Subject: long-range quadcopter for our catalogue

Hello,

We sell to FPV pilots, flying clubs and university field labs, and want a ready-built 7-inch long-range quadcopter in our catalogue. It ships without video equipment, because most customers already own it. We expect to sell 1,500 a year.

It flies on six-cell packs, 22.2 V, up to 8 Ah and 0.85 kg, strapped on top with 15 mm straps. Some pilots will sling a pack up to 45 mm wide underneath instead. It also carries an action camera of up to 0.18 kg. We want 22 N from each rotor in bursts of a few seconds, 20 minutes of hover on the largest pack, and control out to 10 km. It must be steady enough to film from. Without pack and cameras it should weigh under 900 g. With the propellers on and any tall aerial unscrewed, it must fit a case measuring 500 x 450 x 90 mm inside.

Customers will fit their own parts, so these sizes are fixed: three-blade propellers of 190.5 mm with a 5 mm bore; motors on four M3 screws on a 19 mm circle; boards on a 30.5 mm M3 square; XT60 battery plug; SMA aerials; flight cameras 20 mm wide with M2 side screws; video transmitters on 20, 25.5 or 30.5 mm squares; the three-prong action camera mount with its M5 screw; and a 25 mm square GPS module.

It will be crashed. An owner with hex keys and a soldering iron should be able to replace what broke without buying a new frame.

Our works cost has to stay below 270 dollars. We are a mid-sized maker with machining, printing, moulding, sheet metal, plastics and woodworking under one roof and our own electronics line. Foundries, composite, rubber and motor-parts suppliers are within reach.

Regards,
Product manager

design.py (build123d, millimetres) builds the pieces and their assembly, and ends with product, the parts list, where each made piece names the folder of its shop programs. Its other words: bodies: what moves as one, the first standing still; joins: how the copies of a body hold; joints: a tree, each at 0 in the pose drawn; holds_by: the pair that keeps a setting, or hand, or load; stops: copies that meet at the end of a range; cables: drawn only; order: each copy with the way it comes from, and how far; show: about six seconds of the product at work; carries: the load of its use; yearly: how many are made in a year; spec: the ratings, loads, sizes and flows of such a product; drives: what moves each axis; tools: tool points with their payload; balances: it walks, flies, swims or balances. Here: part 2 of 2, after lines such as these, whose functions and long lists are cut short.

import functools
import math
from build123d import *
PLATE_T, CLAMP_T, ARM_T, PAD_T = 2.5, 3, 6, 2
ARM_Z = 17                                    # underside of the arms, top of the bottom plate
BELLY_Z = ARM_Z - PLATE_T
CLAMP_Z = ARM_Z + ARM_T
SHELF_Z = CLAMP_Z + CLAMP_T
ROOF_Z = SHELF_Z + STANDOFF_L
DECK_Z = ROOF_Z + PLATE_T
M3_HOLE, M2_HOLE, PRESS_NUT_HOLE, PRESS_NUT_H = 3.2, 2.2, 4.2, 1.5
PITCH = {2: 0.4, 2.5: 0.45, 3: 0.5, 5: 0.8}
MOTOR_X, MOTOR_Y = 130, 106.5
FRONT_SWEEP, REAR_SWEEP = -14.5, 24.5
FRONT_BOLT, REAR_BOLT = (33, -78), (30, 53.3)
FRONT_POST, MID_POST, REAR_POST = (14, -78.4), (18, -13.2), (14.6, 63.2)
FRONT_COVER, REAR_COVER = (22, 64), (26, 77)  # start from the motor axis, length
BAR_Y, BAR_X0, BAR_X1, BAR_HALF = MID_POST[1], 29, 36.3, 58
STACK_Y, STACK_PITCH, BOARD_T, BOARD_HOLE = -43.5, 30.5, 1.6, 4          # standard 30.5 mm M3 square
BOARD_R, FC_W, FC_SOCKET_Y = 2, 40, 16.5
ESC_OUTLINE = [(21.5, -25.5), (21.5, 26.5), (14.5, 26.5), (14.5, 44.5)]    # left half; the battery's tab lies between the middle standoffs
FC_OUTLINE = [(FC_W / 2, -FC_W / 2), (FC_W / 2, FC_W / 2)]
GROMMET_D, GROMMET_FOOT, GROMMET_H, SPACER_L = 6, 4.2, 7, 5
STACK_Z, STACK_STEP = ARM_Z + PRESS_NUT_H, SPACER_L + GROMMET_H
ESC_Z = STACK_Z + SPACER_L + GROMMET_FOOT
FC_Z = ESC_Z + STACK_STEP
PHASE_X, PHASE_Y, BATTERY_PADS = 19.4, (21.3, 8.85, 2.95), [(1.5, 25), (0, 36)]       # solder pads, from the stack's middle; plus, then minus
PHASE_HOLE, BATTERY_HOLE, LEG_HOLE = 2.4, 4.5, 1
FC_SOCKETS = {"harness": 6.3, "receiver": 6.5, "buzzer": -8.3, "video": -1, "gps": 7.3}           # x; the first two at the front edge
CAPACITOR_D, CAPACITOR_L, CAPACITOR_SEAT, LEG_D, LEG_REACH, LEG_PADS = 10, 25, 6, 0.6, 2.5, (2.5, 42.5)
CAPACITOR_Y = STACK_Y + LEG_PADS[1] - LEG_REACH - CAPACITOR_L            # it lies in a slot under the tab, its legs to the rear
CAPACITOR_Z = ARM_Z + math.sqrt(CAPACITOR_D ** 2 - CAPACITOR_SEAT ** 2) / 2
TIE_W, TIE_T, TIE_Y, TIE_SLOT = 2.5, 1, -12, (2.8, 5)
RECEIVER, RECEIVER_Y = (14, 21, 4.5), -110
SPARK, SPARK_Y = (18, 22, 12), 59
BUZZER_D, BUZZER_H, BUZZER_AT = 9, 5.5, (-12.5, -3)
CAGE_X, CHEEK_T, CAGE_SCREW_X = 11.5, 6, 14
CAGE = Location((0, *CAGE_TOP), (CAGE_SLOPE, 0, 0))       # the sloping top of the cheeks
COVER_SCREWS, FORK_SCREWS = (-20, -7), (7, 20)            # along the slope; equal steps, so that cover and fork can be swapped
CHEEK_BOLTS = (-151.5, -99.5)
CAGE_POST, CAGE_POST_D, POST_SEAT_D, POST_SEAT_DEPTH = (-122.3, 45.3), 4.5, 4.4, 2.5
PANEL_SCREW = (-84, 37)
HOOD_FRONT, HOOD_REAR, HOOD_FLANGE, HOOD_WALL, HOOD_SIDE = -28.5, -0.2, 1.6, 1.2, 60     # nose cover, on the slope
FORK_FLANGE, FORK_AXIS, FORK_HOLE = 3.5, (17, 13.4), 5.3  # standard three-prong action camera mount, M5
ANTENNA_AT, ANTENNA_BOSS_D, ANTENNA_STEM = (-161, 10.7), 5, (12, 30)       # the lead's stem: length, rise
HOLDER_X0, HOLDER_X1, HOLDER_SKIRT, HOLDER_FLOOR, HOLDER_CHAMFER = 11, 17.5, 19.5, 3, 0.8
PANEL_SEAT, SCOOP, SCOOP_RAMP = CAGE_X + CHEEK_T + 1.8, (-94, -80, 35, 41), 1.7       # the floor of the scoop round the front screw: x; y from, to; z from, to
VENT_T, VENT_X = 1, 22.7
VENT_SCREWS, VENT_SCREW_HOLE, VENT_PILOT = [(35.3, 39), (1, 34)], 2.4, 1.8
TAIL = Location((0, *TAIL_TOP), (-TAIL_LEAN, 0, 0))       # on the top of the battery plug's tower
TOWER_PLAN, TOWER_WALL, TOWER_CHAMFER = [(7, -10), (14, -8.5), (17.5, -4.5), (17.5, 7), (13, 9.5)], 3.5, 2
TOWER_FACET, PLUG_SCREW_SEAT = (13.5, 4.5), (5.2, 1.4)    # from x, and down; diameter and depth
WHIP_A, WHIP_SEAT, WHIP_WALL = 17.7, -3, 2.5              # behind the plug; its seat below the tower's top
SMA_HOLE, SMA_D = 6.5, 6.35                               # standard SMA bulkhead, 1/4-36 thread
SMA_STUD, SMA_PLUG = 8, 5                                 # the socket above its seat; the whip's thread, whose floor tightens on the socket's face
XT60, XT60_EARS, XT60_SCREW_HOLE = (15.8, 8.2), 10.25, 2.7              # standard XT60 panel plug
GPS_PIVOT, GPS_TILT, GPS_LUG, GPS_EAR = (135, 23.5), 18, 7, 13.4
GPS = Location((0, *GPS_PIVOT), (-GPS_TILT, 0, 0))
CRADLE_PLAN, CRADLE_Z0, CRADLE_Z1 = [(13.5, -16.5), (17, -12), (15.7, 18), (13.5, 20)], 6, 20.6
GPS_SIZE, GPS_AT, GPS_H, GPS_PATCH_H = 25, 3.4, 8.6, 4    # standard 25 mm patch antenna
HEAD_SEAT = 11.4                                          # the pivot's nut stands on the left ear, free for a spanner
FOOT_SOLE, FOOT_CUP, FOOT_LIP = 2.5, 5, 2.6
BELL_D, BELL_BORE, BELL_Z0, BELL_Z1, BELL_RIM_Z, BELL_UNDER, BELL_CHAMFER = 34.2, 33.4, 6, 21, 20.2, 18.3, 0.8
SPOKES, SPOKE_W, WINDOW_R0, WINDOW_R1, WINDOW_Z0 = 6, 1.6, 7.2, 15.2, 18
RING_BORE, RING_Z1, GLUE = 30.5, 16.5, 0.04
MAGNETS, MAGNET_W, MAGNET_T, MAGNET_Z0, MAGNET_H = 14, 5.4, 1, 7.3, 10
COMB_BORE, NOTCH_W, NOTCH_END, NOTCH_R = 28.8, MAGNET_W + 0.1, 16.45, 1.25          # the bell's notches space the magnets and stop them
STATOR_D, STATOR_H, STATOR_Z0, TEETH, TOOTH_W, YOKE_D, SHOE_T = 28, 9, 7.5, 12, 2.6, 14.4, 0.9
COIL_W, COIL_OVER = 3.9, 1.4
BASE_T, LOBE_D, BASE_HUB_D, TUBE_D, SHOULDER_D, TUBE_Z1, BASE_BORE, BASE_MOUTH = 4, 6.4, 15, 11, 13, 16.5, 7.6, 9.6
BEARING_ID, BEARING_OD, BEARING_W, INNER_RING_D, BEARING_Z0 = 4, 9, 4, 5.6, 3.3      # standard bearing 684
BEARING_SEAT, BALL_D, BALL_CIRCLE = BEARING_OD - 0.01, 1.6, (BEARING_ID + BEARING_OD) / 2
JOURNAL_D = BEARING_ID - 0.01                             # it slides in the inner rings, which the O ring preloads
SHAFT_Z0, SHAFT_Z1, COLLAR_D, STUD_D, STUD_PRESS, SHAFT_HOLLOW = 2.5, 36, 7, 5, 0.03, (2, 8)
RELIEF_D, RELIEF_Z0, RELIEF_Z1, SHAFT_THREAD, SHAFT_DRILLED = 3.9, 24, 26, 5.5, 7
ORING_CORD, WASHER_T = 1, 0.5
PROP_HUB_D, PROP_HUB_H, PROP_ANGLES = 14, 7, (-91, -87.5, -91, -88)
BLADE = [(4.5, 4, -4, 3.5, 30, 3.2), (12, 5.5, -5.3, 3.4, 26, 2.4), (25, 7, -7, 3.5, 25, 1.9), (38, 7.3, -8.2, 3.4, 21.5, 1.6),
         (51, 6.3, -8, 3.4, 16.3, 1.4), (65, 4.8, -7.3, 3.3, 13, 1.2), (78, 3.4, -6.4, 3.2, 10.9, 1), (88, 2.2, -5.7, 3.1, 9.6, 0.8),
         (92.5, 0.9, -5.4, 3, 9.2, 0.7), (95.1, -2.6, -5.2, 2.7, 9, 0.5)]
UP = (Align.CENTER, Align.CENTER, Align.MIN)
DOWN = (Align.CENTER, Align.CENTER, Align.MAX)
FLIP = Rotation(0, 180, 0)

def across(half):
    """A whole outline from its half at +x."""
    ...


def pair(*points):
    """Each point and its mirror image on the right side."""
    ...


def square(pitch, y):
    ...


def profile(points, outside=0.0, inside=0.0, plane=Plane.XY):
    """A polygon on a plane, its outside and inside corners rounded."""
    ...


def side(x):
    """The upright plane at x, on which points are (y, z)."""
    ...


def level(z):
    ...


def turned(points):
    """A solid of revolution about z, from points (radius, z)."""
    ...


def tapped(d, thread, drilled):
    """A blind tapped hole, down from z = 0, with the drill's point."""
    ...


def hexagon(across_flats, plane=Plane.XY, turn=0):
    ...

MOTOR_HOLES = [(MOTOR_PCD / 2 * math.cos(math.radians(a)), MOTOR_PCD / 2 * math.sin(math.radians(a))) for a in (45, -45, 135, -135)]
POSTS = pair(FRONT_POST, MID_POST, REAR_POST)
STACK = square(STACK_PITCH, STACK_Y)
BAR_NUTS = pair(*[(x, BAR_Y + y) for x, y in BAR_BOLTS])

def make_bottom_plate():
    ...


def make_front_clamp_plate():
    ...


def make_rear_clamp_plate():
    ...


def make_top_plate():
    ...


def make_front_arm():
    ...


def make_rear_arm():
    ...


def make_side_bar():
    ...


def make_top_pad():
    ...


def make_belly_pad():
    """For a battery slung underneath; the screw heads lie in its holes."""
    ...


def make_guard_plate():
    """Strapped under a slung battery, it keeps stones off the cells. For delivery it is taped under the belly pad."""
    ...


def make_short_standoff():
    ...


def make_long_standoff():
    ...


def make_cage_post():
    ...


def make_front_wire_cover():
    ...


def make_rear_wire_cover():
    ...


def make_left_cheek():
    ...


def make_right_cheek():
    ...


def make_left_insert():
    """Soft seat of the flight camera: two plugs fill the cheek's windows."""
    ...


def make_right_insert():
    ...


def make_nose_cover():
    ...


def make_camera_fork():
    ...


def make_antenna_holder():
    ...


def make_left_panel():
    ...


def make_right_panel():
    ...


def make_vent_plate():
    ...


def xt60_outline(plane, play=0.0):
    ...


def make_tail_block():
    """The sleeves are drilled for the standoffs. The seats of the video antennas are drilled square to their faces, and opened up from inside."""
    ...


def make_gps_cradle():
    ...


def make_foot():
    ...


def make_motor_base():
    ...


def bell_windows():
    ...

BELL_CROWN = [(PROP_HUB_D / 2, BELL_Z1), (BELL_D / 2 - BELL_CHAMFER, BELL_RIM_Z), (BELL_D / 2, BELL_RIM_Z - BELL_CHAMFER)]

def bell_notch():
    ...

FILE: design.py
def make_motor_bell():
    """With its magnets it is balanced by dabs of putty between them"""
    r, under = BELL_D / 2, BELL_UNDER
    with BuildPart() as notch:
        extrude(bell_notch(), MAGNET_Z0 + MAGNET_H - RING_Z1)
    with BuildPart() as bell:
        add(turned([(STUD_D / 2, under), (STUD_D / 2, BELL_Z1), *BELL_CROWN, (r, BELL_Z0),
                    (BELL_BORE / 2, BELL_Z0), (BELL_BORE / 2, RING_Z1), (COMB_BORE / 2, RING_Z1), (COMB_BORE / 2, under)]))
        extrude(bell_windows(), WINDOW_Z0 - BELL_Z1, mode=Mode.SUBTRACT)
        with PolarLocations(0, MAGNETS):
            add(notch.part, mode=Mode.SUBTRACT)
    return bell.part


def make_flux_ring():
    with BuildPart() as ring:
        with Locations((0, 0, BELL_Z0)):
            Cylinder((BELL_BORE - GLUE) / 2, RING_Z1 - BELL_Z0, align=UP)
        Hole(RING_BORE / 2)
    return ring.part


SHAFT_PROFILE = [(JOURNAL_D / 2 - 0.2, SHAFT_Z0), (JOURNAL_D / 2, SHAFT_Z0 + 0.2), (JOURNAL_D / 2, TUBE_Z1), (INNER_RING_D / 2 - 0.1, TUBE_Z1),
                 (COLLAR_D / 2, TUBE_Z1 + 0.5), (COLLAR_D / 2, BELL_UNDER), ((STUD_D + STUD_PRESS) / 2, BELL_UNDER), ((STUD_D + STUD_PRESS) / 2, BELL_Z1 - 0.2),
                 (STUD_D / 2 - 0.02, BELL_Z1), (STUD_D / 2 - 0.02, RELIEF_Z0), (RELIEF_D / 2, RELIEF_Z0), (RELIEF_D / 2, RELIEF_Z1),
                 (STUD_D / 2, RELIEF_Z1), (STUD_D / 2, SHAFT_Z1 - 0.5), (STUD_D / 2 - 0.5, SHAFT_Z1)]


def make_motor_shaft():
    """M5 for the propeller nut above, M2.5 for the retaining screw below; the collar takes the nut's pull."""
    d, depth = SHAFT_HOLLOW
    with BuildPart() as shaft:
        add(turned([(0, SHAFT_Z0), *SHAFT_PROFILE, (d / 2, SHAFT_Z1), (d / 2, SHAFT_Z1 - depth), (0, SHAFT_Z1 - depth - 0.3 * d)]))
        with Locations(Pos(0, 0, SHAFT_Z0) * FLIP):
            add(tapped(2.5, SHAFT_THREAD, SHAFT_DRILLED), mode=Mode.SUBTRACT)
    return shaft.part


def make_stator_core():
    """A bonded stack of insulated 0.2 mm laminations, as one solid"""
    with BuildPart() as core:
        with BuildSketch(level(STATOR_Z0)):
            Circle(STATOR_D / 2)
            Circle(STATOR_D / 2 - SHOE_T, mode=Mode.SUBTRACT)
            with PolarLocations(STATOR_D / 2, TEETH, 180 / TEETH):
                Rectangle(4, 1.8, mode=Mode.SUBTRACT)
            with PolarLocations(STATOR_D / 4, TEETH):
                Rectangle(STATOR_D / 2 - SHOE_T, TOOTH_W)
            Circle(YOKE_D / 2)
            Circle((TUBE_D + GLUE) / 2, mode=Mode.SUBTRACT)
        extrude(amount=STATOR_H)
    return core.part


def make_stator_winding():
    """Twelve coils and the ring of their connections, as solid copper"""
    r0, r1, middle = YOKE_D / 2 + 0.5, STATOR_D / 2 - SHOE_T - 0.3, STATOR_Z0 + STATOR_H / 2
    with BuildPart() as coil:
        with BuildSketch(side(r0)):
            with Locations((0, middle)):
                SlotOverall(STATOR_H + 2 * COIL_OVER, COIL_W, rotation=90)
                Rectangle(TOOTH_W, STATOR_H, mode=Mode.SUBTRACT)
        extrude(amount=r1 - r0)
    with BuildPart() as winding:
        with PolarLocations(0, TEETH):
            add(coil.part)
        add(turned([(r0 + 1, 5), (r0 + 3, 5), (r0 + 3, 6.6), (r0 + 1, 6.6)]))
    return winding.part

def make_magnet():
    r = (RING_BORE - GLUE) / 2
    with BuildPart() as magnet:
        with BuildSketch(level(MAGNET_Z0)):
            Circle(r)
            Circle(r - MAGNET_T, mode=Mode.SUBTRACT)
            with Locations((r, 0)):
                Rectangle(6, MAGNET_W, mode=Mode.INTERSECT)
        extrude(amount=MAGNET_H)
    return magnet.part


def tube(outer, bore, length):
    return turned([(bore / 2, 0), (outer / 2, 0), (outer / 2, length), (bore / 2, length)])


def make_inner_ring():
    with BuildPart() as ring:
        add(tube(INNER_RING_D, BEARING_ID, BEARING_W))
        with Locations((0, 0, BEARING_W / 2)):
            Torus(BALL_CIRCLE / 2, BALL_D / 2 + 0.01, mode=Mode.SUBTRACT)
    return ring.part


def make_outer_ring():
    """With its shields, and its balls as one ring in the inner ring's raceway"""
    r, w = INNER_RING_D / 2 + 0.05, BEARING_W
    with BuildPart() as ring:
        add(turned([(3.7, 0), (BEARING_OD / 2, 0), (BEARING_OD / 2, w), (3.7, w), (3.7, w - 0.3), (r, w - 0.3), (r, 0.3), (3.7, 0.3)]))
        with Locations((0, 0, w / 2)):
            Torus(BALL_CIRCLE / 2, BALL_D / 2)
    return ring.part


def make_o_ring():
    with BuildPart() as ring:
        Torus((BEARING_ID + ORING_CORD) / 2, ORING_CORD / 2)
    return ring.part


def aerofoil(radius, lead, trail, height, angle, thick):
    nose, tail = (Vector(t, height + (t - (lead + trail) / 2) * math.tan(math.radians(angle))) for t in (lead, trail))
    chord = tail - nose
    up = Vector(chord.Y, -chord.X).normalized() * thick
    back = [nose + chord * s + up * h for s, h in ((1, 0.08), (0.7, 0.55), (0.35, 0.78), (0.1, 0.52), (0, 0), (0.1, -0.22), (0.35, -0.22), (0.7, -0.1), (1, -0.12))]
    with BuildSketch(side(radius)) as section:
        with BuildLine():
            Spline(*back)
            Line(back[-1], back[0])
        make_face()
    return section.sketch


@functools.cache
def make_ccw_propeller():
    with BuildPart() as blade:
        loft([aerofoil(*row) for row in BLADE])
    with BuildPart() as propeller:
        Cylinder(PROP_HUB_D / 2, PROP_HUB_H, align=UP)
        with PolarLocations(0, 3):
            add(blade.part)
        Hole(STUD_D / 2 + 0.02)
    return propeller.part


def make_cw_propeller():
    return mirror(make_ccw_propeller(), Plane.XZ)


def make_propeller_nut():
    with BuildPart() as nut:
        add(turned([(0, 0), (6.3, 0), (6.3, 0.9), (4, 1.6), (3.9, 6.3), (3.3, 7), (0, 7)]))
        extrude(hexagon(8), 5.3)
        Hole(STUD_D / 2)
    return nut.part


# ================================================================ electrics
def board(outline, holes=()):
    with BuildPart() as blank:
        with BuildSketch():
            add(profile(across(outline), BOARD_R, BOARD_R))
            with Locations(*square(STACK_PITCH, 0)):
                Circle(BOARD_HOLE / 2, mode=Mode.SUBTRACT)
            for d, places in holes:
                with Locations(*places):
                    Circle(d / 2, mode=Mode.SUBTRACT)
        extrude(amount=BOARD_T)
    return blank.part


def make_speed_controller():
    phases = pair(*[(PHASE_X, end * y) for y in PHASE_Y for end in (1, -1)])
    return board(ESC_OUTLINE, [(PHASE_HOLE, phases), (BATTERY_HOLE, BATTERY_PADS), (LEG_HOLE, pair(LEG_PADS))])


def make_flight_controller():
    return board(FC_OUTLINE)


def make_grommet():
    r, neck, top = GROMMET_D / 2, BOARD_HOLE / 2, GROMMET_FOOT + BOARD_T
    return turned([(1.5, 0), (r, 0), (r, GROMMET_FOOT), (neck, GROMMET_FOOT), (neck, top), (r - 0.3, top), (r - 0.6, GROMMET_H), (1.5, GROMMET_H)])


def module(size):
    """A small board in its shrink sleeve."""
    with BuildPart() as sleeve:
        Box(*size, align=UP)
        fillet(sleeve.edges().filter_by(Axis.Y), 1.2)
    return sleeve.part


def make_receiver():
    return module(RECEIVER)


def make_anti_spark_module():
    return module(SPARK)


def make_buzzer():
    with BuildPart() as buzzer:
        Cylinder(BUZZER_D / 2, BUZZER_H, align=UP)
        with Locations((0, 0, BUZZER_H)):
            Hole(1, 1.5)
    return buzzer.part


def make_capacitor():
    """Its two legs are bent up into the speed controller."""
    r, reach = CAPACITOR_D / 2, CAPACITOR_L + LEG_REACH
    with BuildPart() as capacitor:
        with BuildLine(side(LEG_PADS[0])) as leg:
            FilletPolyline((CAPACITOR_L, 0), (reach, 0), (reach, ESC_Z + BOARD_T + 0.5 - CAPACITOR_Z), radius=1.5)
        with BuildSketch(Plane((LEG_PADS[0], CAPACITOR_L, 0), z_dir=(0, 1, 0))):
            Circle(LEG_D / 2)
        sweep(path=leg.line)
        mirror(about=Plane.YZ)
        with Locations(Rotation(-90, 0, 0)):
            add(turned([(0, 0), (r - 0.5, 0), (r, 0.5), (r, CAPACITOR_L - 3.4), (r - 0.5, CAPACITOR_L - 2.7), (r, CAPACITOR_L - 2), (r, CAPACITOR_L - 0.5),
                        (r - 0.5, CAPACITOR_L), (0, CAPACITOR_L)]))
    return capacitor.part


def make_cable_tie():
    """Over the capacitor and through two slots in the bottom plate, its head at the side."""
    r = CAPACITOR_D / 2
    with BuildPart() as tie:
        with BuildSketch(Plane.XZ):
            for more, mode in ((TIE_T, Mode.ADD), (0, Mode.SUBTRACT)):
                Circle(r + more, mode=mode)
                Rectangle(2 * (r + more), CAPACITOR_Z - BELLY_Z + more, align=(Align.CENTER, Align.MAX), mode=mode)
        extrude(amount=TIE_W / 2, both=True)
        with Locations((r + 0.3, 0, 0)):
            Box(3.2, 4.5, 4.5, align=(Align.MIN, Align.CENTER, Align.CENTER))
    return tie.part


def make_plug_shell():
    """The mouth is flush with the tower; the flange lies under its top."""
    with BuildPart() as shell:
        extrude(xt60_outline(Plane.XY), -12)
        with BuildSketch(level(-TOWER_WALL)):
            SlotOverall(27, XT60[1])
        extrude(amount=-3)
        extrude(xt60_outline(Plane.XY, -0.8), -7.5, mode=Mode.SUBTRACT)
        with Locations(*pair((XT60_EARS + 0.25, 0))):
            Hole(1.25)
        with Locations(*pair((3.6, 0))):
            Hole(1.75)
    return shell.part


def make_plug_pin():
    return turned([(0, -15), (1.75, -15), (1.75, -1.6), (1.1, -0.8), (0, -0.8)])


def make_sma_socket():
    with BuildPart() as socket:
        Cylinder(SMA_D / 2, WHIP_WALL + SMA_STUD, align=UP)
        extrude(hexagon(8), -2)
        Cylinder(1.6, 7, align=DOWN)
    return socket.part


def make_sma_nut():
    with BuildPart() as nut:
        extrude(hexagon(8), 2)
        Hole(SMA_D / 2)
    return nut.part


def make_whip():
    """A round foot on the socket, then a flat blade 170 long."""
    sections = []
    for z, thick, wide in ((31, 11, 11), (45, 8.6, 11), (60, 6.4, 10.8), (85, 5.2, 10.4), (140, 4.4, 9.6), (197, 3.6, 8.8)):
        with BuildSketch(level(z)) as section:
            RectangleRounded(thick, wide, thick * 0.48)
        sections.append(section.sketch)
    with BuildPart() as whip:
        add(turned([(SMA_D / 2, 0), (5.8, 0), (6.3, 0.5), (6.3, 8.5), (5.8, 8.8), (6.1, 9.2), (6.1, 29.5), (5.6, 31), (0, 31), (0, SMA_PLUG), (SMA_D / 2, SMA_PLUG)]))
        loft(sections, ruled=True)
    return whip.part


def make_nose_antenna():
    """Two dipoles, 915 MHz and 2.4 GHz, on one moulded body."""
    r = ANTENNA_BOSS_D / 2
    with BuildPart() as antenna:
        with Locations(side(0)):
            add(turned([(0, 0), (3.1, 0), (3.1, HOLDER_X0), (r, HOLDER_X0), (r, 19.5), (0.65, 19.5), (0.65, 56), (1.2, 56), (1.2, 68), (0.7, 68.6), (0, 68.6)]))
            with Locations((-6.5, -1.4)):
                Cylinder(0.65, 20, align=UP)
        mirror(about=Plane.YZ)
        add(antenna_pod())
        with Locations(Rotation(ANTENNA_STEM[1] - 90, 0, 0)):
            Cylinder(1.8, ANTENNA_STEM[0], align=UP)
            with Locations((0, 0, ANTENNA_STEM[0])):
                Cylinder(2.3, 3, align=DOWN)
    return antenna.part


def antenna_pod():
    sections = []
    for y, z, width, height in ((-8.3, -1.2, 13, 3.2), (-6, -0.6, 15, 6), (-2, 0, 16.4, 8.4), (1.5, 0, 14.5, 8.2), (3.8, 0, 9.5, 6.5)):
        with BuildSketch(Plane.XZ.offset(-y)) as section:
            with Locations((0, z)):
                RectangleRounded(width, height, 0.42 * height)
        sections.append(section.sketch)
    with BuildPart() as pod:
        loft(sections)
    return pod.part


def make_gps_board():
    with BuildPart() as gps:
        Box(GPS_SIZE, GPS_SIZE, GPS_H - GPS_PATCH_H, align=UP)
        with Locations((0, -GPS_SIZE / 2, 0.5)):
            Box(9, 5, 3, align=UP)
    return gps.part


def make_gps_patch():
    with BuildPart() as patch:
        with BuildSketch(level(GPS_H - GPS_PATCH_H)):
            RectangleRounded(GPS_SIZE - 0.4, GPS_SIZE - 0.4, 4)
        extrude(amount=GPS_PATCH_H)
        with Locations((0, 2, GPS_H)):
            Cylinder(1.2, 0.4, align=UP)
    return patch.part


# ================================================================ standard fasteners
def screw(d, length, head, key, tip=None):
    """head: points (radius, z) from its rim to its top; key: the socket across flats."""
    tip = tip or (0.38 * d, 0.12 * d)
    top = head[-1][1]
    with BuildPart() as body:
        add(turned([(0, -length), (tip[0], -length), (d / 2, tip[1] - length), (d / 2, 0), *head, (0, top)]))
        extrude(hexagon(key, level(top)), -0.55 * top, mode=Mode.SUBTRACT)
    return body.part


def button_screw(d, length):
    """ISO 7380."""
    rim, height, key = {3: (2.85, 1.65, 2), 2.5: (2.35, 1.4, 1.5)}[d]
    with BuildPart() as body:
        with BuildSketch(Plane.XZ):
            with BuildLine():
                Polyline((0.45 * rim, height), (0, height), (0, -length), (0.38 * d, -length), (d / 2, 0.12 * d - length), (d / 2, 0), (rim, 0), (rim, 0.15 * height))
                RadiusArc((0.45 * rim, height), (rim, 0.15 * height), rim)
            make_face()
        revolve(axis=Axis.Z)
        extrude(hexagon(key, level(height)), -0.6 * height, mode=Mode.SUBTRACT)
    return body.part


def cap_screw(d, length):
    """ISO 4762."""
    rim, key = 0.95 * d, 0.75 * d
    return screw(d, length, [(rim, 0), (rim, 0.9 * d), (rim - 0.15, d)], key)


def make_vent_screw():
    return screw(2.2, 6.5, [(2.1, 0), (2.1, 1.05), (1.4, 1.8)], 1.5, (0.2, 1.75))


def make_press_nut():
    return turned([(1.5, -0.9), (PRESS_NUT_HOLE / 2, -0.9), (PRESS_NUT_HOLE / 2, 0), (3.15, 0), (3.15, PRESS_NUT_H), (1.5, PRESS_NUT_H)])


def make_lock_nut():
    """ISO 10511, M3."""
    with BuildPart() as nut:
        extrude(hexagon(5.5), 4)
        add(turned([(1.5, 0), (2.75, 0), (3.2, 0.34), (3.2, 2.06), (2.75, 2.4), (2.6, 2.4), (2.6, 3.6), (2.2, 4), (1.5, 4)]), mode=Mode.INTERSECT)
    return nut.part


# ================================================================ places
ROTORS = [("front left", 1, FRONT_SWEEP), ("front right", -1, FRONT_SWEEP), ("rear right", -1, REAR_SWEEP), ("rear left", 1, REAR_SWEEP)]


def arm_end(hand, sweep):
    """On a motor's axis at the arm's underside, with x outward along the arm."""
    return Location((hand * MOTOR_X, math.copysign(MOTOR_Y, sweep), ARM_Z), (0, 0, sweep if hand > 0 else 180 - sweep))


ENDS = [arm_end(hand, sweep) for _, hand, sweep in ROTORS]
MOTORS = [end * Pos(0, 0, ARM_T) for end in ENDS]
HUBS = [Location(motor.position, (0, 0, angle)) for motor, angle in zip(MOTORS, PROP_ANGLES)]
BEARINGS = [motor * Pos(0, 0, z) for motor in MOTORS for z in (BEARING_Z0, TUBE_Z1 - BEARING_W)]
OVER = Location((0, 0, ARM_T), (180, 0, 0))               # an arm turned over
OUTWARD = {1: Rotation(0, 90, 0), -1: Rotation(0, -90, 0)}
GPS_SEAT = GPS * Pos(0, GPS_AT, CRADLE_Z1 - GPS_H)
WHIP = TAIL * Pos(0, WHIP_A, WHIP_SEAT)


def at(points, z, turn=Location()):
    return [Pos(x, y, z) * turn for x, y in points]


def on_sides(x, point):
    """Left and right, with z pointing outward."""
    return [Pos(hand * x, *point) * OUTWARD[hand] for hand in (1, -1)]


if __name__ == "__main__":
    front_arm, rear_arm, side_bar, foot = make_front_arm(), make_rear_arm(), make_side_bar(), make_foot()
    short_standoff, long_standoff, vent_plate = make_short_standoff(), make_long_standoff(), make_vent_plate()
    front_cover, rear_cover, grommet, spacer = make_front_wire_cover(), make_rear_wire_cover(), make_grommet(), tube(6, 3.2, SPACER_L)
    base, bell, ring, shaft, magnet = make_motor_base(), make_motor_bell(), make_flux_ring(), make_motor_shaft(), make_magnet()
    core, winding, inner_ring, outer_ring = make_stator_core(), make_stator_winding(), make_inner_ring(), make_outer_ring()
    o_ring, washer, shaft_screw = make_o_ring(), tube(6, 2.7, WASHER_T), button_screw(2.5, 5)
    cw, ccw, propeller_nut = make_cw_propeller(), make_ccw_propeller(), make_propeller_nut()
    press_nut, nut, pin, vent_screw = make_press_nut(), make_lock_nut(), make_plug_pin(), make_vent_screw()
    m3 = {length: button_screw(3, length) for length in (5, 8, 10, 12, 14, 18, 30, 32)}
    m2x8, m2x6, plug_screw = cap_screw(2, 8), cap_screw(2, 6), button_screw(2.5, 5)
    assembly = Compound(children=[
        Location((0, 0, BELLY_Z)) * make_bottom_plate(),  # Bottom plate-1
        ENDS[0] * front_arm,  # Front arm-1
        ENDS[1] * OVER * front_arm,  # Front arm-2
        ENDS[2] * OVER * rear_arm,  # Rear arm-1
        ENDS[3] * rear_arm,  # Rear arm-2
        Location((0, 0, CLAMP_Z)) * make_front_clamp_plate(),  # Front clamp plate-1
        Location((0, 0, CLAMP_Z)) * make_rear_clamp_plate(),  # Rear clamp plate-1
        *[Location((0, BAR_Y, ARM_Z - ARM_T), (0, 0, turn)) * side_bar for turn in (0, 180)],  # Side bar
        *[place * press_nut for place in at(STACK + BAR_NUTS, ARM_Z) + at(pair(FRONT_BOLT, REAR_BOLT), SHELF_Z)],  # Press nut
        *[place * m3[8] for place in at(BAR_NUTS, ARM_Z - ARM_T, FLIP)],  # Side bar screw
        *[place * m3[14] for place in at(pair(FRONT_BOLT, REAR_BOLT), BELLY_Z, FLIP)],  # Arm screw
        *[place * m3[18] for place in at(pair(FRONT_POST, REAR_POST), BELLY_Z, FLIP)],  # Root screw
        *[place * short_standoff for place in at(pair(REAR_POST), SHELF_Z)],  # Short standoff
        *[place * long_standoff for place in at(pair(MID_POST), ARM_Z)],  # Long standoff
        *[place * m3[8] for place in at(pair(MID_POST, (CAGE_SCREW_X, CHEEK_BOLTS[1])), BELLY_Z, FLIP)],  # Belly screw
        Location((0, 0, ROOF_Z)) * make_top_plate(),  # Top plate-1
        *[place * m3[8] for place in at(POSTS, DECK_Z)],  # Deck screw
        Location((0, 0, DECK_Z)) * make_top_pad(),  # Top pad-1
        Location((0, 0, BELLY_Z - PAD_T)) * make_belly_pad(),  # Belly pad-1
        Location((0, 0, BELLY_Z - PAD_T - CLAMP_T)) * make_guard_plate(),  # Guard plate-1
        Location() * make_left_cheek(),  # Left cheek-1
        Location() * make_right_cheek(),  # Right cheek-1
        Location() * make_left_insert(),  # Left insert-1
        Location() * make_right_insert(),  # Right insert-1
        Location((-CAGE_X, *CAGE_POST)) * OUTWARD[1] * make_cage_post(),  # Cage post-1
        *[place * m2x8 for place in on_sides(CAGE_X + CHEEK_T - POST_SEAT_DEPTH, CAGE_POST)],  # Cage post screw
        CAGE * make_nose_cover(),  # Nose cover-1
        *[CAGE * place * m3[5] for place in at(pair(*[(CAGE_SCREW_X, s) for s in COVER_SCREWS]), HOOD_FLANGE)],  # Cover screw
        CAGE * make_camera_fork(),  # Camera fork-1
        *[CAGE * place * m3[8] for place in at(pair(*[(CAGE_SCREW_X, s) for s in FORK_SCREWS]), FORK_FLANGE)],  # Fork screw
        Location() * make_antenna_holder(),  # Antenna holder-1
        *[place * m3[10] for place in at(pair((CAGE_SCREW_X, CHEEK_BOLTS[0])), BELLY_Z - HOLDER_FLOOR, FLIP)],  # Nose screw
        Location((0, *ANTENNA_AT)) * make_nose_antenna(),  # Nose antenna-1
        Location() * make_left_panel(),  # Left panel-1
        Location() * make_right_panel(),  # Right panel-1
        *[place * m2x6 for place in on_sides(PANEL_SEAT, PANEL_SCREW)],  # Panel screw
        *[side(x).location * vent_plate for x in (VENT_X, -VENT_X - VENT_T)],  # Vent plate
        *[place * vent_screw for place in on_sides(VENT_X + VENT_T, VENT_SCREWS[0])],  # Vent screw
        *[place * vent_screw for place in on_sides(VENT_X + VENT_T, VENT_SCREWS[1])],  # Black vent screw
        Location() * make_tail_block(),  # Tail block-1
        TAIL * make_plug_shell(),  # Battery plug-1
        *[TAIL * place * pin for place in at(pair((3.6, 0)), 0)],  # Plug pin
        *[TAIL * place * plug_screw for place in at(pair((XT60_EARS + 0.25, 0)), -PLUG_SCREW_SEAT[1])],  # Plug screw
        WHIP * Pos(0, 0, -WHIP_WALL) * make_sma_socket(),  # Antenna socket-1
        WHIP * make_sma_nut(),  # Socket nut-1
        WHIP * Pos(0, 0, SMA_STUD - SMA_PLUG) * make_whip(),  # Whip antenna-1
        GPS * make_gps_cradle(),  # GPS cradle-1
        GPS_SEAT * make_gps_board(),  # GPS module-1
        GPS_SEAT * make_gps_patch(),  # GPS patch-1
        on_sides(HEAD_SEAT, GPS_PIVOT)[1] * m3[30],  # Pivot screw-1
        side(GPS_EAR).location * Pos(*GPS_PIVOT) * nut,  # Pivot nut-1
        *[end * foot for end in ENDS],  # Foot
        *[motor * Pos(-sum(FRONT_COVER), 0) * front_cover for motor in MOTORS[:2]],  # Front wire cover
        *[motor * Pos(-sum(REAR_COVER), 0) * rear_cover for motor in MOTORS[2:]],  # Rear wire cover
        *[motor * base for motor in MOTORS],  # Motor base
        *[motor * core for motor in MOTORS],  # Stator core
        *[motor * winding for motor in MOTORS],  # Stator winding
        *[place * outer_ring for place in BEARINGS],  # Bearing outer ring
        *[place * inner_ring for place in BEARINGS],  # Bearing inner ring
        *[hub * bell for hub in HUBS],  # Motor bell
        *[hub * ring for hub in HUBS],  # Flux ring
        *[hub * Rot(0, 0, k * 360 / MAGNETS) * magnet for hub in HUBS for k in range(MAGNETS)],  # Magnet
        *[hub * shaft for hub in HUBS],  # Motor shaft
        *[hub * Pos(0, 0, (SHAFT_Z0 + BEARING_Z0) / 2) * o_ring for hub in HUBS],  # Shaft O ring
        *[hub * Pos(0, 0, SHAFT_Z0 - WASHER_T) * washer for hub in HUBS],  # Shaft washer
        *[hub * Pos(0, 0, SHAFT_Z0 - WASHER_T) * FLIP * shaft_screw for hub in HUBS],  # Shaft screw
        *[hub * Pos(0, 0, BELL_Z1) * cw for hub in HUBS[::2]],  # CW propeller
        *[hub * Pos(0, 0, BELL_Z1) * ccw for hub in HUBS[1::2]],  # CCW propeller
        *[hub * Pos(0, 0, BELL_Z1 + PROP_HUB_H) * propeller_nut for hub in HUBS],  # Propeller nut
        *[end * place * m3[12] for end in ENDS for place in at(MOTOR_HOLES[:2], -FOOT_SOLE, FLIP)],  # Foot screw
        *[end * place * m3[10] for end in ENDS for place in at(MOTOR_HOLES[2:], 0, FLIP)],  # Motor screw
        *[place * m3[32] for place in at(STACK, BELLY_Z, FLIP)],  # Stack screw
        *[place * grommet for z in (ESC_Z, FC_Z) for place in at(STACK, z - GROMMET_FOOT)],  # Grommet
        *[place * spacer for z in (STACK_Z, STACK_Z + STACK_STEP) for place in at(STACK, z)],  # Stack spacer
        *[place * nut for place in at(STACK, FC_Z - GROMMET_FOOT + GROMMET_H)],  # Stack nut
        Location((0, STACK_Y, ESC_Z)) * make_speed_controller(),  # Speed controller-1
        Location((0, STACK_Y, FC_Z)) * make_flight_controller(),  # Flight controller-1
        Location((0, CAPACITOR_Y, CAPACITOR_Z)) * make_capacitor(),  # Capacitor-1
        Location((0, TIE_Y, CAPACITOR_Z)) * make_cable_tie(),  # Cable tie-1
        Location((0, RECEIVER_Y, ARM_Z)) * make_receiver(),  # Receiver-1
        Location((0, SPARK_Y, SHELF_Z)) * make_anti_spark_module(),  # Anti spark module-1
        Location((*BUZZER_AT, ARM_Z)) * make_buzzer(),  # Buzzer-1
    ])


# ================================================================ product
def made(folder, material, finish):
    return {"folder": folder, "material": material, "finish": finish}


def bought(name, material, finish, grams, **more):
    return {"bought": name, "material": material, "finish": finish, "grams": grams, **more}


def thread(male, d, pitch, z0, z1, x=0):
    return {"male": male, "d": d, "pitch": pitch, "from": [x, 0, z0], "to": [x, 0, z1]}


def copies(name, *numbers):
    return [f"{name}-{n}" for n in numbers]


def every(name, count):
    return copies(name, *range(1, count + 1))


CARBON = "phenolic laminate"
ORANGE, BLACK, WEAVE = "#d2452b plastic", "#1c1c1e plastic", "#222224 plastic"
ANODISED, STEEL = "black anodised", "stainless steel"
STATOR = "wound stator 2809, 12 slots, 1280 rpm/V, 6S, 55 A peak"
GPS_MODULE = "GPS receiver module 25 x 25, 5 V 50 mA"
PLUG = "XT60E-M panel plug, 60 A, 180 A peak"
SOCKET = "SMA bulkhead socket with nut and coaxial lead"

PIECES = {
    "Bottom plate": made("bottom_plate", CARBON, WEAVE),
    "Top plate": made("top_plate", CARBON, WEAVE),
    "Front clamp plate": made("front_clamp_plate", CARBON, WEAVE),
    "Rear clamp plate": made("rear_clamp_plate", CARBON, WEAVE),
    "Front arm": made("front_arm", CARBON, WEAVE),
    "Rear arm": made("rear_arm", CARBON, WEAVE),
    "Side bar": made("side_bar", CARBON, WEAVE),
    "Guard plate": made("guard_plate", CARBON, WEAVE),
    "Top pad": made("top_pad", "rubber EPDM", "#38383a rubber"),
    "Belly pad": made("belly_pad", "rubber EPDM", "#38383a rubber"),
    "Short standoff": made("short_standoff", "aluminium 6061-T6", ANODISED),
    "Long standoff": made("long_standoff", "aluminium 6061-T6", ANODISED),
    "Cage post": made("cage_post", "aluminium 6061-T6", ANODISED),
    "Left cheek": made("left_cheek", "aluminium 7075-T6", ANODISED),
    "Right cheek": made("right_cheek", "aluminium 7075-T6", ANODISED),
    "Left insert": made("left_insert", "silicone", "#2c2c2e rubber"),
    "Right insert": made("right_insert", "silicone", "#2c2c2e rubber"),
    "Nose cover": made("nose_cover", "aluminium 7075-T6", "aluminium"),
    "Camera fork": made("camera_fork", "TPU", ORANGE),
    "Antenna holder": made("antenna_holder", "TPU", ORANGE),
    "Tail block": made("tail_block", "TPU", ORANGE),
    "GPS cradle": made("gps_cradle", "TPU", ORANGE),
    "Foot": made("foot", "TPU", ORANGE),
    "Left panel": made("left_panel", "PC-ABS", BLACK),
    "Right panel": made("right_panel", "PC-ABS", BLACK),
    "Vent plate": made("vent_plate", "aluminium 5052-H32", ANODISED),
    "Front wire cover": made("front_wire_cover", "PVC", "#3a3a3d plastic"),
    "Rear wire cover": made("rear_wire_cover", "PVC", "#3a3a3d plastic"),
    "Motor base": made("motor_base", "aluminium 7075-T6", ANODISED),
    "Motor bell": made("motor_bell", "aluminium 7075-T6", ANODISED),
    "Flux ring": made("flux_ring", "mild steel S235", "zinc steel"),
    "Motor shaft": {**made("motor_shaft", "stainless steel 420", STEEL), "threads": [thread(True, STUD_D, PITCH[5], RELIEF_Z1, SHAFT_Z1)]},
    "Speed controller": made("speed_controller", "FR4", BLACK),
    "Flight controller": made("flight_controller", "FR4", BLACK),
    "Stator core": bought(STATOR, "electrical steel", "#4f8a62 paint", 14),
    "Stator winding": bought(STATOR, "copper", "copper", 13),
    "Magnet": bought("arc magnet N52H 10 x 5.4 x 1", "neodymium", "nickel", 0.4),
    "Bearing outer ring": {"bought": "BEARING 684"},
    "Bearing inner ring": {"bought": "BEARING 684"},
    "Shaft O ring": {"bought": "ORING 4x1"},
    "Shaft washer": {"bought": "ISO7089 M2.5"},
    "Shaft screw": {"bought": "ISO7380 M2.5x5"},
    "CW propeller": bought("propeller 7.5 x 3.7, three blades, clockwise", "PC", "#66666a plastic", 9),
    "CCW propeller": bought("propeller 7.5 x 3.7, three blades, anticlockwise", "PC", "#66666a plastic", 9),
    "Propeller nut": bought("flanged nylon-insert lock nut M5, DIN 6926", "steel", "blackened steel", 1.8, threads=[thread(False, STUD_D, PITCH[5], 0, 5.3)]),
    "Press nut": {"bought": "CLINCH M3", "finish": STEEL},
    **{name: {"bought": f"ISO7380 M3x{length}", "finish": STEEL} for name, length in (
        ("Side bar screw", 8), ("Arm screw", 14), ("Root screw", 18), ("Belly screw", 8), ("Deck screw", 8), ("Cover screw", 5), ("Fork screw", 8),
        ("Nose screw", 10), ("Pivot screw", 30), ("Foot screw", 12), ("Motor screw", 10), ("Stack screw", 32))},
    "Cage post screw": {"bought": "ISO4762 M2x8", "finish": STEEL},

    "Panel screw": {"bought": "ISO4762 M2x6", "finish": STEEL},
    "Plug screw": {"bought": "ISO7380 M2.5x5", "finish": "blackened steel"},
    "Vent screw": {"bought": "TAPPING 2.2x6.5", "finish": STEEL},
    "Black vent screw": {"bought": "TAPPING 2.2x6.5", "finish": "blackened steel"},
    "Pivot nut": {"bought": "ISO10511 M3"},
    "Stack nut": {"bought": "ISO10511 M3"},
    "Stack spacer": bought("round spacer M3 x 5, bore 3.2, outside 6, nylon", "PA6", BLACK, 0.12),
    "Grommet": bought("silicone board grommet M3, for a 4 mm hole", "silicone", "#2c2c2e rubber", 0.15),
    "Capacitor": bought("low-ESR electrolytic capacitor 1000 uF 35 V, 10 x 25", "aluminium", BLACK, 4),
    "Cable tie": bought("cable tie 2.5 x 100, nylon, 80 N", "PA6", BLACK, 0.25, flexible=True),
    "Receiver": bought("radio receiver 915 MHz and 2.4 GHz, 5 V 0.2 A, sleeved", "FR4", BLACK, 3),
    "Anti spark module": bought("anti-spark module on a heat sink, 8S, 150 A, 250 A peak, sleeved", "FR4", BLACK, 11),
    "Buzzer": bought("active buzzer 5 V 30 mA, 9 x 5.5", "ABS", BLACK, 1),
    # Its threads are brass nuts in the flange
    "Battery plug": bought(PLUG, "PA6", BLACK, 2.5, threads=[thread(False, 2.5, PITCH[2.5], -TOWER_WALL, -TOWER_WALL - 3, x) for x, in pair((XT60_EARS + 0.25,))]),
    "Plug pin": bought(PLUG, "brass", "gold", 1.1),
    "Antenna socket": bought(SOCKET, "brass", "gold", 3, threads=[thread(True, SMA_D, 0.706, 0, WHIP_WALL + SMA_STUD)]),
    "Socket nut": bought("SMA nut 1/4-36", "brass", "gold", 0.4, threads=[thread(False, SMA_D, 0.706, 0, 2)]),
    "Whip antenna": bought("three-band whip antenna 170, SMA", "ABS", BLACK, 18, threads=[thread(False, SMA_D, 0.706, 0, SMA_PLUG)]),
    "Nose antenna": bought("two-band T antenna 915 MHz and 2.4 GHz", "ABS", BLACK, 5),
    "GPS module": bought(GPS_MODULE, "FR4", BLACK, 4),
    "GPS patch": bought(GPS_MODULE, "ceramic", "white plastic", 9),
}


def rotor(n):
    """All that turns with motor n."""
    propeller = f"{'CW' if n % 2 else 'CCW'} propeller-{(n + 1) // 2}"
    singles = ("Motor bell", "Flux ring", "Motor shaft", "Shaft O ring", "Shaft washer", "Shaft screw", "Propeller nut")
    return [propeller, *[f"{name}-{n}" for name in singles], *magnets(n), *copies("Bearing inner ring", 2 * n - 1, 2 * n)]


def magnets(n):
    return copies("Magnet", *range(MAGNETS * (n - 1) + 1, MAGNETS * n + 1))


ARMS = ["Front arm-1", "Front arm-2", "Rear arm-1", "Rear arm-2"]
WIRE_COVERS = [*every("Front wire cover", 2), *every("Rear wire cover", 2)]
MOTOR_NUMBERS = (1, 2, 3, 4)

JOINS = [
    # The press nuts' shanks are knurled, and bite into the laminate
    *[[name, "Bottom plate-1", "press"] for name in every("Press nut", 10)],
    *[[name, "Front clamp plate-1", "press"] for name in copies("Press nut", 11, 12)],
    *[[name, "Rear clamp plate-1", "press"] for name in copies("Press nut", 13, 14)],
    # Pads, guard plate, wire covers, receiver, buzzer and anti-spark module are held by double-sided tape, and peel off
    ["Top pad-1", "Top plate-1", "glue"], ["Belly pad-1", "Bottom plate-1", "glue"], ["Guard plate-1", "Belly pad-1", "glue"],
    *[[cover, bar, "glue"] for cover, bar in zip(WIRE_COVERS, ARMS)],
    ["Left insert-1", "Left cheek-1", "press"], ["Right insert-1", "Right cheek-1", "press"],
    ["Nose antenna-1", "Antenna holder-1", "snap"], ["GPS module-1", "GPS cradle-1", "press"],
    ["Receiver-1", "Bottom plate-1", "glue"], ["Buzzer-1", "Bottom plate-1", "glue"], ["Anti spark module-1", "Rear clamp plate-1", "glue"],
    ["Cable tie-1", "Capacitor-1", "tie"], ["Capacitor-1", "Speed controller-1", "solder"],
    *[[f"Stator core-{n}", f"Motor base-{n}", "glue"] for n in MOTOR_NUMBERS],
    *[[ring, f"Motor base-{n}", "press"] for n in MOTOR_NUMBERS for ring in copies("Bearing outer ring", 2 * n - 1, 2 * n)],
    *[[f"Flux ring-{n}", f"Motor bell-{n}", "glue"] for n in MOTOR_NUMBERS],
    *[[name, f"Flux ring-{n}", "glue"] for n in MOTOR_NUMBERS for name in magnets(n)],
    *[[f"Motor shaft-{n}", f"Motor bell-{n}", "press"] for n in MOTOR_NUMBERS],
    *[[f"Shaft screw-{n}", f"Motor shaft-{n}", "glue"] for n in MOTOR_NUMBERS],
]

# ---------------------------------------------------------------- order of assembly
ABOVE, BELOW, LEFT, RIGHT, BEHIND = (0, 0, 1), (0, 0, -1), (1, 0, 0), (-1, 0, 0), (0, 1, 0)
OFF_CAGE, OFF_TAIL, OFF_GPS = (tuple(Plane(frame).z_dir) for frame in (CAGE, TAIL, GPS))
UNDER_TAIL = tuple(-c for c in OFF_TAIL)


def put(names, way=None, travel=30):
    step = {"put": [names] if isinstance(names, str) else names}
    return {**step, "from": way, "travel": travel} if way else step


def group(name, steps, way, travel):
    return [{"group": name, "steps": steps}, put(f"@{name}", way, travel)]


def motor_steps(n):
    lower, upper = ([f"Bearing outer ring-{k}", f"Bearing inner ring-{k}"] for k in (2 * n - 1, 2 * n))
    bell = [put(f"Motor bell-{n}"), put(f"Flux ring-{n}", BELOW), put(magnets(n), BELOW), put(f"Motor shaft-{n}", BELOW, 40)]
    return [put(f"Motor base-{n}"), put(lower, BELOW), put(upper, ABOVE), put([f"Stator core-{n}", f"Stator winding-{n}"], ABOVE),
            *group(f"bell {n}", bell, ABOVE, 30), *[put(f"Shaft {name}-{n}", BELOW) for name in ("O ring", "washer", "screw")]]


def panel_steps(name, n, way):
    return group(name.lower(), [put(f"{name}-1"), put(f"Vent plate-{n}", way), put([f"Vent screw-{n}", f"Black vent screw-{n}"], way)], ABOVE, 50)


def board_steps(name, grommets):
    return group(name.lower(), [put(f"{name}-1"), put(copies("Grommet", *grommets), BELOW)], ABOVE, 35)


ORDER = [
    put("Bottom plate-1"), put(every("Press nut", 10), ABOVE), put(every("Side bar", 2), BELOW), put(every("Side bar screw", 6), BELOW),
    *[put(name, ABOVE) for name in ARMS],
    *group("front clamp", [put("Front clamp plate-1"), put(copies("Press nut", 11, 12), ABOVE)], ABOVE, 20),
    *group("rear clamp", [put("Rear clamp plate-1"), put(copies("Press nut", 13, 14), ABOVE)], ABOVE, 20),
    put(every("Arm screw", 4), BELOW), put(every("Stack screw", 4), BELOW, 40),
    put(["Anti spark module-1", "Receiver-1", "Buzzer-1", "Capacitor-1"], ABOVE), {"put": ["Cable tie-1"], "in_place": "tied"},
    *group("tail", [
        put("Tail block-1"), put(["Battery plug-1", *every("Plug pin", 2)], UNDER_TAIL, 60), put(every("Plug screw", 2), OFF_TAIL),
        put("Antenna socket-1", UNDER_TAIL, 60), put("Socket nut-1", OFF_TAIL),
        *group("gps", [put("GPS cradle-1"), put(["GPS module-1", "GPS patch-1"], OFF_GPS)], BEHIND, 35),
        put("Pivot nut-1", LEFT), put("Pivot screw-1", RIGHT, 35)], BEHIND, 60),
    put(every("Short standoff", 2), ABOVE), put(copies("Root screw", 3, 4), BELOW),
    put(every("Long standoff", 2), ABOVE, 40), put(copies("Belly screw", 1, 2), BELOW),
    *[step for n in MOTOR_NUMBERS for step in group(f"motor {n}", motor_steps(n), ABOVE, 20)],
    put(every("Motor screw", 8), BELOW), put(every("Foot", 4), BELOW), put(every("Foot screw", 8), BELOW),
    put(every("Stack spacer", 4), ABOVE), *board_steps("Speed controller", (1, 2, 3, 4)), put(WIRE_COVERS, ABOVE),
    put(copies("Stack spacer", 5, 6, 7, 8), ABOVE), *board_steps("Flight controller", (5, 6, 7, 8)), put(every("Stack nut", 4), ABOVE),
    *group("cage", [
        put("Left cheek-1"), put("Left insert-1", RIGHT, 15), put("Cage post-1", RIGHT), put("Cage post screw-1", LEFT),
        *group("right cheek", [put("Right cheek-1"), put("Right insert-1", LEFT, 15)], RIGHT, 20), put("Cage post screw-2", RIGHT),
        put("Nose cover-1", OFF_CAGE), put(every("Cover screw", 4), OFF_CAGE), put("Camera fork-1", OFF_CAGE), put(every("Fork screw", 4), OFF_CAGE)], ABOVE, 50),
    put(every("Root screw", 2), BELOW), put(copies("Belly screw", 3, 4), BELOW), put("Antenna holder-1", BELOW), put(every("Nose screw", 2), BELOW), put("Nose antenna-1", BELOW),
    *panel_steps("Left panel", 1, LEFT), *panel_steps("Right panel", 2, RIGHT), put("Panel screw-1", LEFT, 15), put("Panel screw-2", RIGHT, 15),
    put("Top plate-1", ABOVE), put(every("Deck screw", 6), ABOVE), put("Top pad-1", ABOVE), put("Belly pad-1", BELOW), put("Guard plate-1", BELOW), put("Whip antenna-1", OFF_TAIL),
    put([*every("CW propeller", 2), *every("CCW propeller", 2)], ABOVE), put(every("Propeller nut", 4), ABOVE),
]


# ---------------------------------------------------------------- cables
def cable(d, finish, stations, bodies=()):
    """stations: points, each with the way in which it is passed; bodies: those of the first points, if not the airframe."""
    names = [*bodies, *["airframe"] * len(stations)]
    return {"d": d, "finish": finish, "through": [[name, [round(c, 2) for c in p], [round(c, 3) for c in way.normalized()]] for name, (p, way) in zip(names, stations)]}


def smooth(points):
    """Through the points, each passed along the line between its neighbours."""
    points = [Vector(p) for p in points]
    return [(p, ((p - a).normalized() if p != a else Vector()) + ((b - p).normalized() if b != p else Vector()))
            for a, p, b in zip(points[:1] + points, points, points[1:] + points[-1:])]


def bent(corners, radius):
    """Straight from corner to corner, and round each at the radius."""
    corners = [Vector(p) for p in corners]
    ways = [(b - a).normalized() for a, b in zip(corners, corners[1:])]
    stations = [(corners[0], ways[0])]
    for corner, into, out in zip(corners[1:], ways, ways[1:]):
        angle, axis = into.get_angle(out), Axis((0, 0, 0), into.cross(out))
        reach, steps = max(radius * math.tan(math.radians(angle / 2)), 1.5), math.ceil(angle / 25)
        spoke = into.cross(axis.direction) * reach / math.tan(math.radians(angle / 2))
        stations += [(corner - into * reach - spoke + spoke.rotate(axis, angle * k / steps), into.rotate(axis, angle * k / steps)) for k in range(steps + 1)]
    stations.append((corners[-1], ways[-1]))
    return [b for a, b in zip([None, *stations], stations) if a is None or (b[0] - a[0]).length > 0.5]


def spot(frame, *point):
    return tuple((frame * Pos(*point)).position)


def handed(hand, points):
    return [(hand * x, y, z) for x, y, z in points]


def bend(centre, radius, angles, z):
    return [(centre[0] + radius * math.cos(math.radians(a)), centre[1] + radius * math.sin(math.radians(a)), z) for a in angles]


LEAD_D, LEAD_PITCH, POWER_D, COAX_D, RIBBON_D = 2, 2.1, 3.8, 1.2, 1.2       # 18 AWG, 12 AWG, coaxial, flat signal leads
LEAD_R, POWER_R, THIN_R = 6.8, 12, 4.5                    # their bends
ON_ESC, UNDER_FC, ON_FC = ESC_Z + BOARD_T, FC_Z - 1.5, FC_Z + BOARD_T + 1.5
OVER_BAY, POWER_LANE, THIN_LANE, SPARK_LEADS_Z = 38, 4.4, 7.7, 35          # all leads cross the video transmitter's bay above it


def motor_lead(hand, sweep, k):
    """One of a motor's three leads: from the winding along the arm under its cover, over the clamp plate, to its pad."""
    end, motor = math.copysign(1, sweep), arm_end(1, sweep) * Pos(0, 0, ARM_T)
    cover_end, v = -sum(FRONT_COVER if end < 0 else REAR_COVER), (k - 1) * LEAD_PITCH * end
    pad_y, lane = STACK_Y + end * PHASE_Y[k], 12.8 - k * LEAD_PITCH
    corners = [spot(motor, -9.5, v, 4.8), spot(motor, -14, v, 1.3), spot(motor, cover_end + 0.5, v, 1.3)]
    if end < 0:
        corners += [spot(motor, cover_end - 10, v, 7.4), spot(motor, cover_end - 22 + 0.3 * v, v, 7.4)]
        corners += [(21 - 0.7 * k, -71.2 - 2.35 * k, 30.4), (lane, -61.7 - 0.85 * k, 33)] if k else [(PHASE_X, -69.4, 30.4)]
    else:
        x = lane + 1.5
        corners += [spot(motor, cover_end - 5, v, 4.4), (x, 51.5 + 1.35 * k, 31.5), (x, 42, OVER_BAY), (x, 2, OVER_BAY), (lane, -17.5, 33)]
    corners += [(lane, pad_y, 33)] * (k > 0) + [(PHASE_X, pad_y, ON_ESC + 1)]
    return cable(LEAD_D, "black rubber", bent(handed(hand, corners), LEAD_R))


def power_leads(hand, finish):
    """Plus on the left, minus on the right; both come down into their holes in the speed controller's tab."""
    (x, y), lane, high = BATTERY_PADS[hand < 0], hand * POWER_LANE, ON_ESC + POWER_R
    front, rear = SPARK_Y - SPARK[1] / 2, SPARK_Y + SPARK[1] / 2
    plug_to_module = [spot(TAIL, 3.6 * hand, 0, -15), spot(TAIL, 3.6 * hand, 0, -26.2), (lane, rear, SPARK_LEADS_Z)]
    module_to_board = [(lane, front, SPARK_LEADS_Z), (lane, front - 3.7, SPARK_LEADS_Z), (lane, front - 13.2, high), (lane, STACK_Y + y + 19, high),
                       (x, STACK_Y + y, high), (x, STACK_Y + y, ON_ESC)]
    return [cable(POWER_D, finish, bent(corners, POWER_R)) for corners in (plug_to_module, module_to_board)]


def to_socket(name, end, z=UNDER_FC):
    """The last stretch of a lead, into a socket at the flight controller's front or rear edge."""
    return [(FC_SOCKETS[name], STACK_Y + end * (FC_SOCKET_Y + out), z) for out in (12, 2)]


RECEIVER_TOP = ARM_Z + RECEIVER[2]
GPS_LOOP = [bend((0, 111), 4.5, [-45 * k], 22.5 + 0.45 * k)[0] for k in range(9)]       # one turn in the boom: 28 to spare when the cradle is stood up
STEM = Location((0, *ANTENNA_AT), (ANTENNA_STEM[1] - 90, 0, 0))
# The harness is a loop 40 long, so that it is plugged in before the flight controller comes down on its screws
HARNESS = [(0, STACK_Y + ESC_OUTLINE[0][1] + 1.5, ON_ESC + 1.5), (0, -83, ON_ESC + 1.5), (FC_SOCKETS["harness"], -83, UNDER_FC), to_socket("harness", -1)[1]]

# Supply rails
#   Battery, 22.2 V (25.2 V full), 17 A in hover, 152 A in a burst: XT60 plug, 12 AWG leads, anti-spark module, speed controller, with the capacitor and a suppressor at its pads.
#   5 V, 1 A: 36 V step-down converter on the flight controller, fed through the eight-way harness, a diode and a filter; for receiver, GPS and buzzer.
#   3.3 V, 0.6 A: regulator on the flight controller, for its processor and sensors. The speed controller makes its own 3.3 V, and 12 V for the gates.
#   There is no fuse, as on all such aircraft. Shunts measure the battery's current, and the speed controller cuts it at 170 A, under the plug's and the module's peak.
#   The plug bears 60 A without end and the speed controller 80 A, so full throttle on all four motors is for bursts; one motor at a time reaches its peak torque.
#   The flight controller brings the draw down to 60 A after a few seconds, and refuses another burst until the plug has cooled.
# Each motor, 38 A at full throttle: one of the speed controller's four bridges of 100 A transistors, by three 18 AWG leads; it brakes through them, and its speed is read from them.
# Throttle, current and telemetry: the harness. Receiver and GPS: four-wire leads to serial ports. Buzzer: two wires, switched by a transistor.
# Each antenna: a coaxial lead to the receiver. There is no stop button: the radio disarms the motors, and pulling the plug isolates them.
CABLES = [
    *[motor_lead(hand, sweep, k) for _, hand, sweep in ROTORS for k in range(3)],
    *power_leads(1, "red rubber"), *power_leads(-1, "black rubber"),
    cable(RIBBON_D, "grey rubber", bent(HARNESS, THIN_R)),
    cable(RIBBON_D, "grey rubber", bent([(4, RECEIVER_Y + 7, RECEIVER_TOP), (4, RECEIVER_Y + 9, 30), (6, -86, ON_FC), *to_socket("receiver", -1, ON_FC)], THIN_R)),
    cable(RIBBON_D, "red rubber", bent([(-15.8, BUZZER_AT[1], ARM_Z + BUZZER_H), (-16.2, BUZZER_AT[1], 32.5), (-7.7, -8, 32.5), *to_socket("buzzer", 1)], THIN_R)),
    cable(RIBBON_D, "black rubber", smooth([spot(GPS_SEAT, 0, -15, 2), spot(GPS, 0, -14.3, 12.3), spot(GPS, 0, -15, 8), (0, 123.3, 29), (1.5, 120.5, 24.5), *GPS_LOOP, (3, 103.5, 27.2),
                                            (3, 98, 28), (5.5, 88, 30), (THIN_LANE, 76, 38), (THIN_LANE, 66, 40), (THIN_LANE, 50, 40), (THIN_LANE, 34, UNDER_FC),
                                            *to_socket("gps", 1)]), ["gps"] * 3),
    cable(COAX_D, "black rubber", bent([spot(WHIP, 0, 0, -WHIP_WALL - 7), spot(WHIP, 0, 0, -WHIP_WALL - 14), (-THIN_LANE, 82, 36), (-THIN_LANE, 72, 41), (-THIN_LANE, -8, 41),
                                        (-THIN_LANE, -20, ROOF_Z - 2.6), (-THIN_LANE, -80, ROOF_Z - 2.6), (-4, RECEIVER_Y + 9, 30), (-4, RECEIVER_Y + 7, RECEIVER_TOP)], THIN_R)),
    cable(COAX_D, "black rubber", bent([spot(STEM, 0, 0, ANTENNA_STEM[0]), spot(STEM, 0, 0, ANTENNA_STEM[0] + 5), (0, RECEIVER_Y - RECEIVER[1] / 2, ARM_Z + 2.2)], THIN_R)),
]

# The cradle lies on the ears at 12. At -77 it is upright, its heel on the floor; with the aircraft lifted it goes on to the ears at -113
GPS_RANGE = [-77, 12]
SPIN = (-1, 1, -1, 1)                                     # diagonal rotors turn the same way
NO_LOAD_RPM = 1280 * 22.2


def spin(*turns):
    return {name: 360 * way * n for (name, _, _), way, n in zip(ROTORS, SPIN, turns)}


product = {
    "name": "7-inch long-range FPV quadcopter",
    "yearly": 1500,
    "pieces": PIECES,
    "bodies": {"airframe": ["Bottom plate-1"], **{f"{name} rotor": rotor(n) for n, (name, _, _) in enumerate(ROTORS, 1)},
               "gps": ["GPS cradle-1", "GPS module-1", "GPS patch-1"]},
    "joins": JOINS,
    "joints": [
        *[{"name": name, "type": "hinge", "on": "airframe", "moves": f"{name} rotor", "at": tuple(motor.position), "axis": ABOVE} for (name, _, _), motor in zip(ROTORS, MOTORS)],
        {"name": "gps tilt", "type": "hinge", "on": "airframe", "moves": "gps", "at": (0, *GPS_PIVOT), "axis": LEFT, "range": GPS_RANGE, "holds_by": ["Tail block-1", "GPS cradle-1"]},
    ],
    "stops": [{"joint": "gps tilt", "at": GPS_RANGE[1], "between": ["GPS cradle-1", "Tail block-1"]}],
    "drives": [{"joint": name, "by": [f"Stator core-{n}", f"Flux ring-{n}"], "rated": 0.26, "peak": 0.41, "speed": round(6 * NO_LOAD_RPM), "brake": False}
               for n, (name, _, _) in enumerate(ROTORS, 1)],
    "tools": [{"on": "Top pad-1", "at": (0, BAR_Y, DECK_Z + PAD_T), "payload_kg": 0.85}, {"on": "Camera fork-1", "at": spot(CAGE, 0, *FORK_AXIS), "payload_kg": 0.18}],
    "balances": True,                                     # in flight, by its gyros; on the ground it stands on four feet
    "carries": [{"on": ["Top pad-1"], "newtons": 8.5}],
    "cables": CABLES,
    "order": ORDER,
    "show": [{"move": {"gps tilt": -25}, "seconds": 0.7}, {"move": {"gps tilt": 0}, "seconds": 0.6},
             {"move": spin(1, 1, 1, 1), "seconds": 1.2}, {"move": spin(5, 5, 6, 6), "seconds": 2, "steady": True}, {"move": spin(10, 9, 11, 10), "seconds": 2, "steady": True}],
    # As delivered; 764 without the guard plate
    "spec": {"grams": 798, "volts": 22.2, "mates": [["Motor base-1", "PCD 19"], ["Speed controller-1", "holes 30.5"], ["Motor shaft-1", "M5"]],
             "loads": [{"on": f"Motor base-{n}", "newtons": 22, "way": ABOVE} for n in MOTOR_NUMBERS]},
}
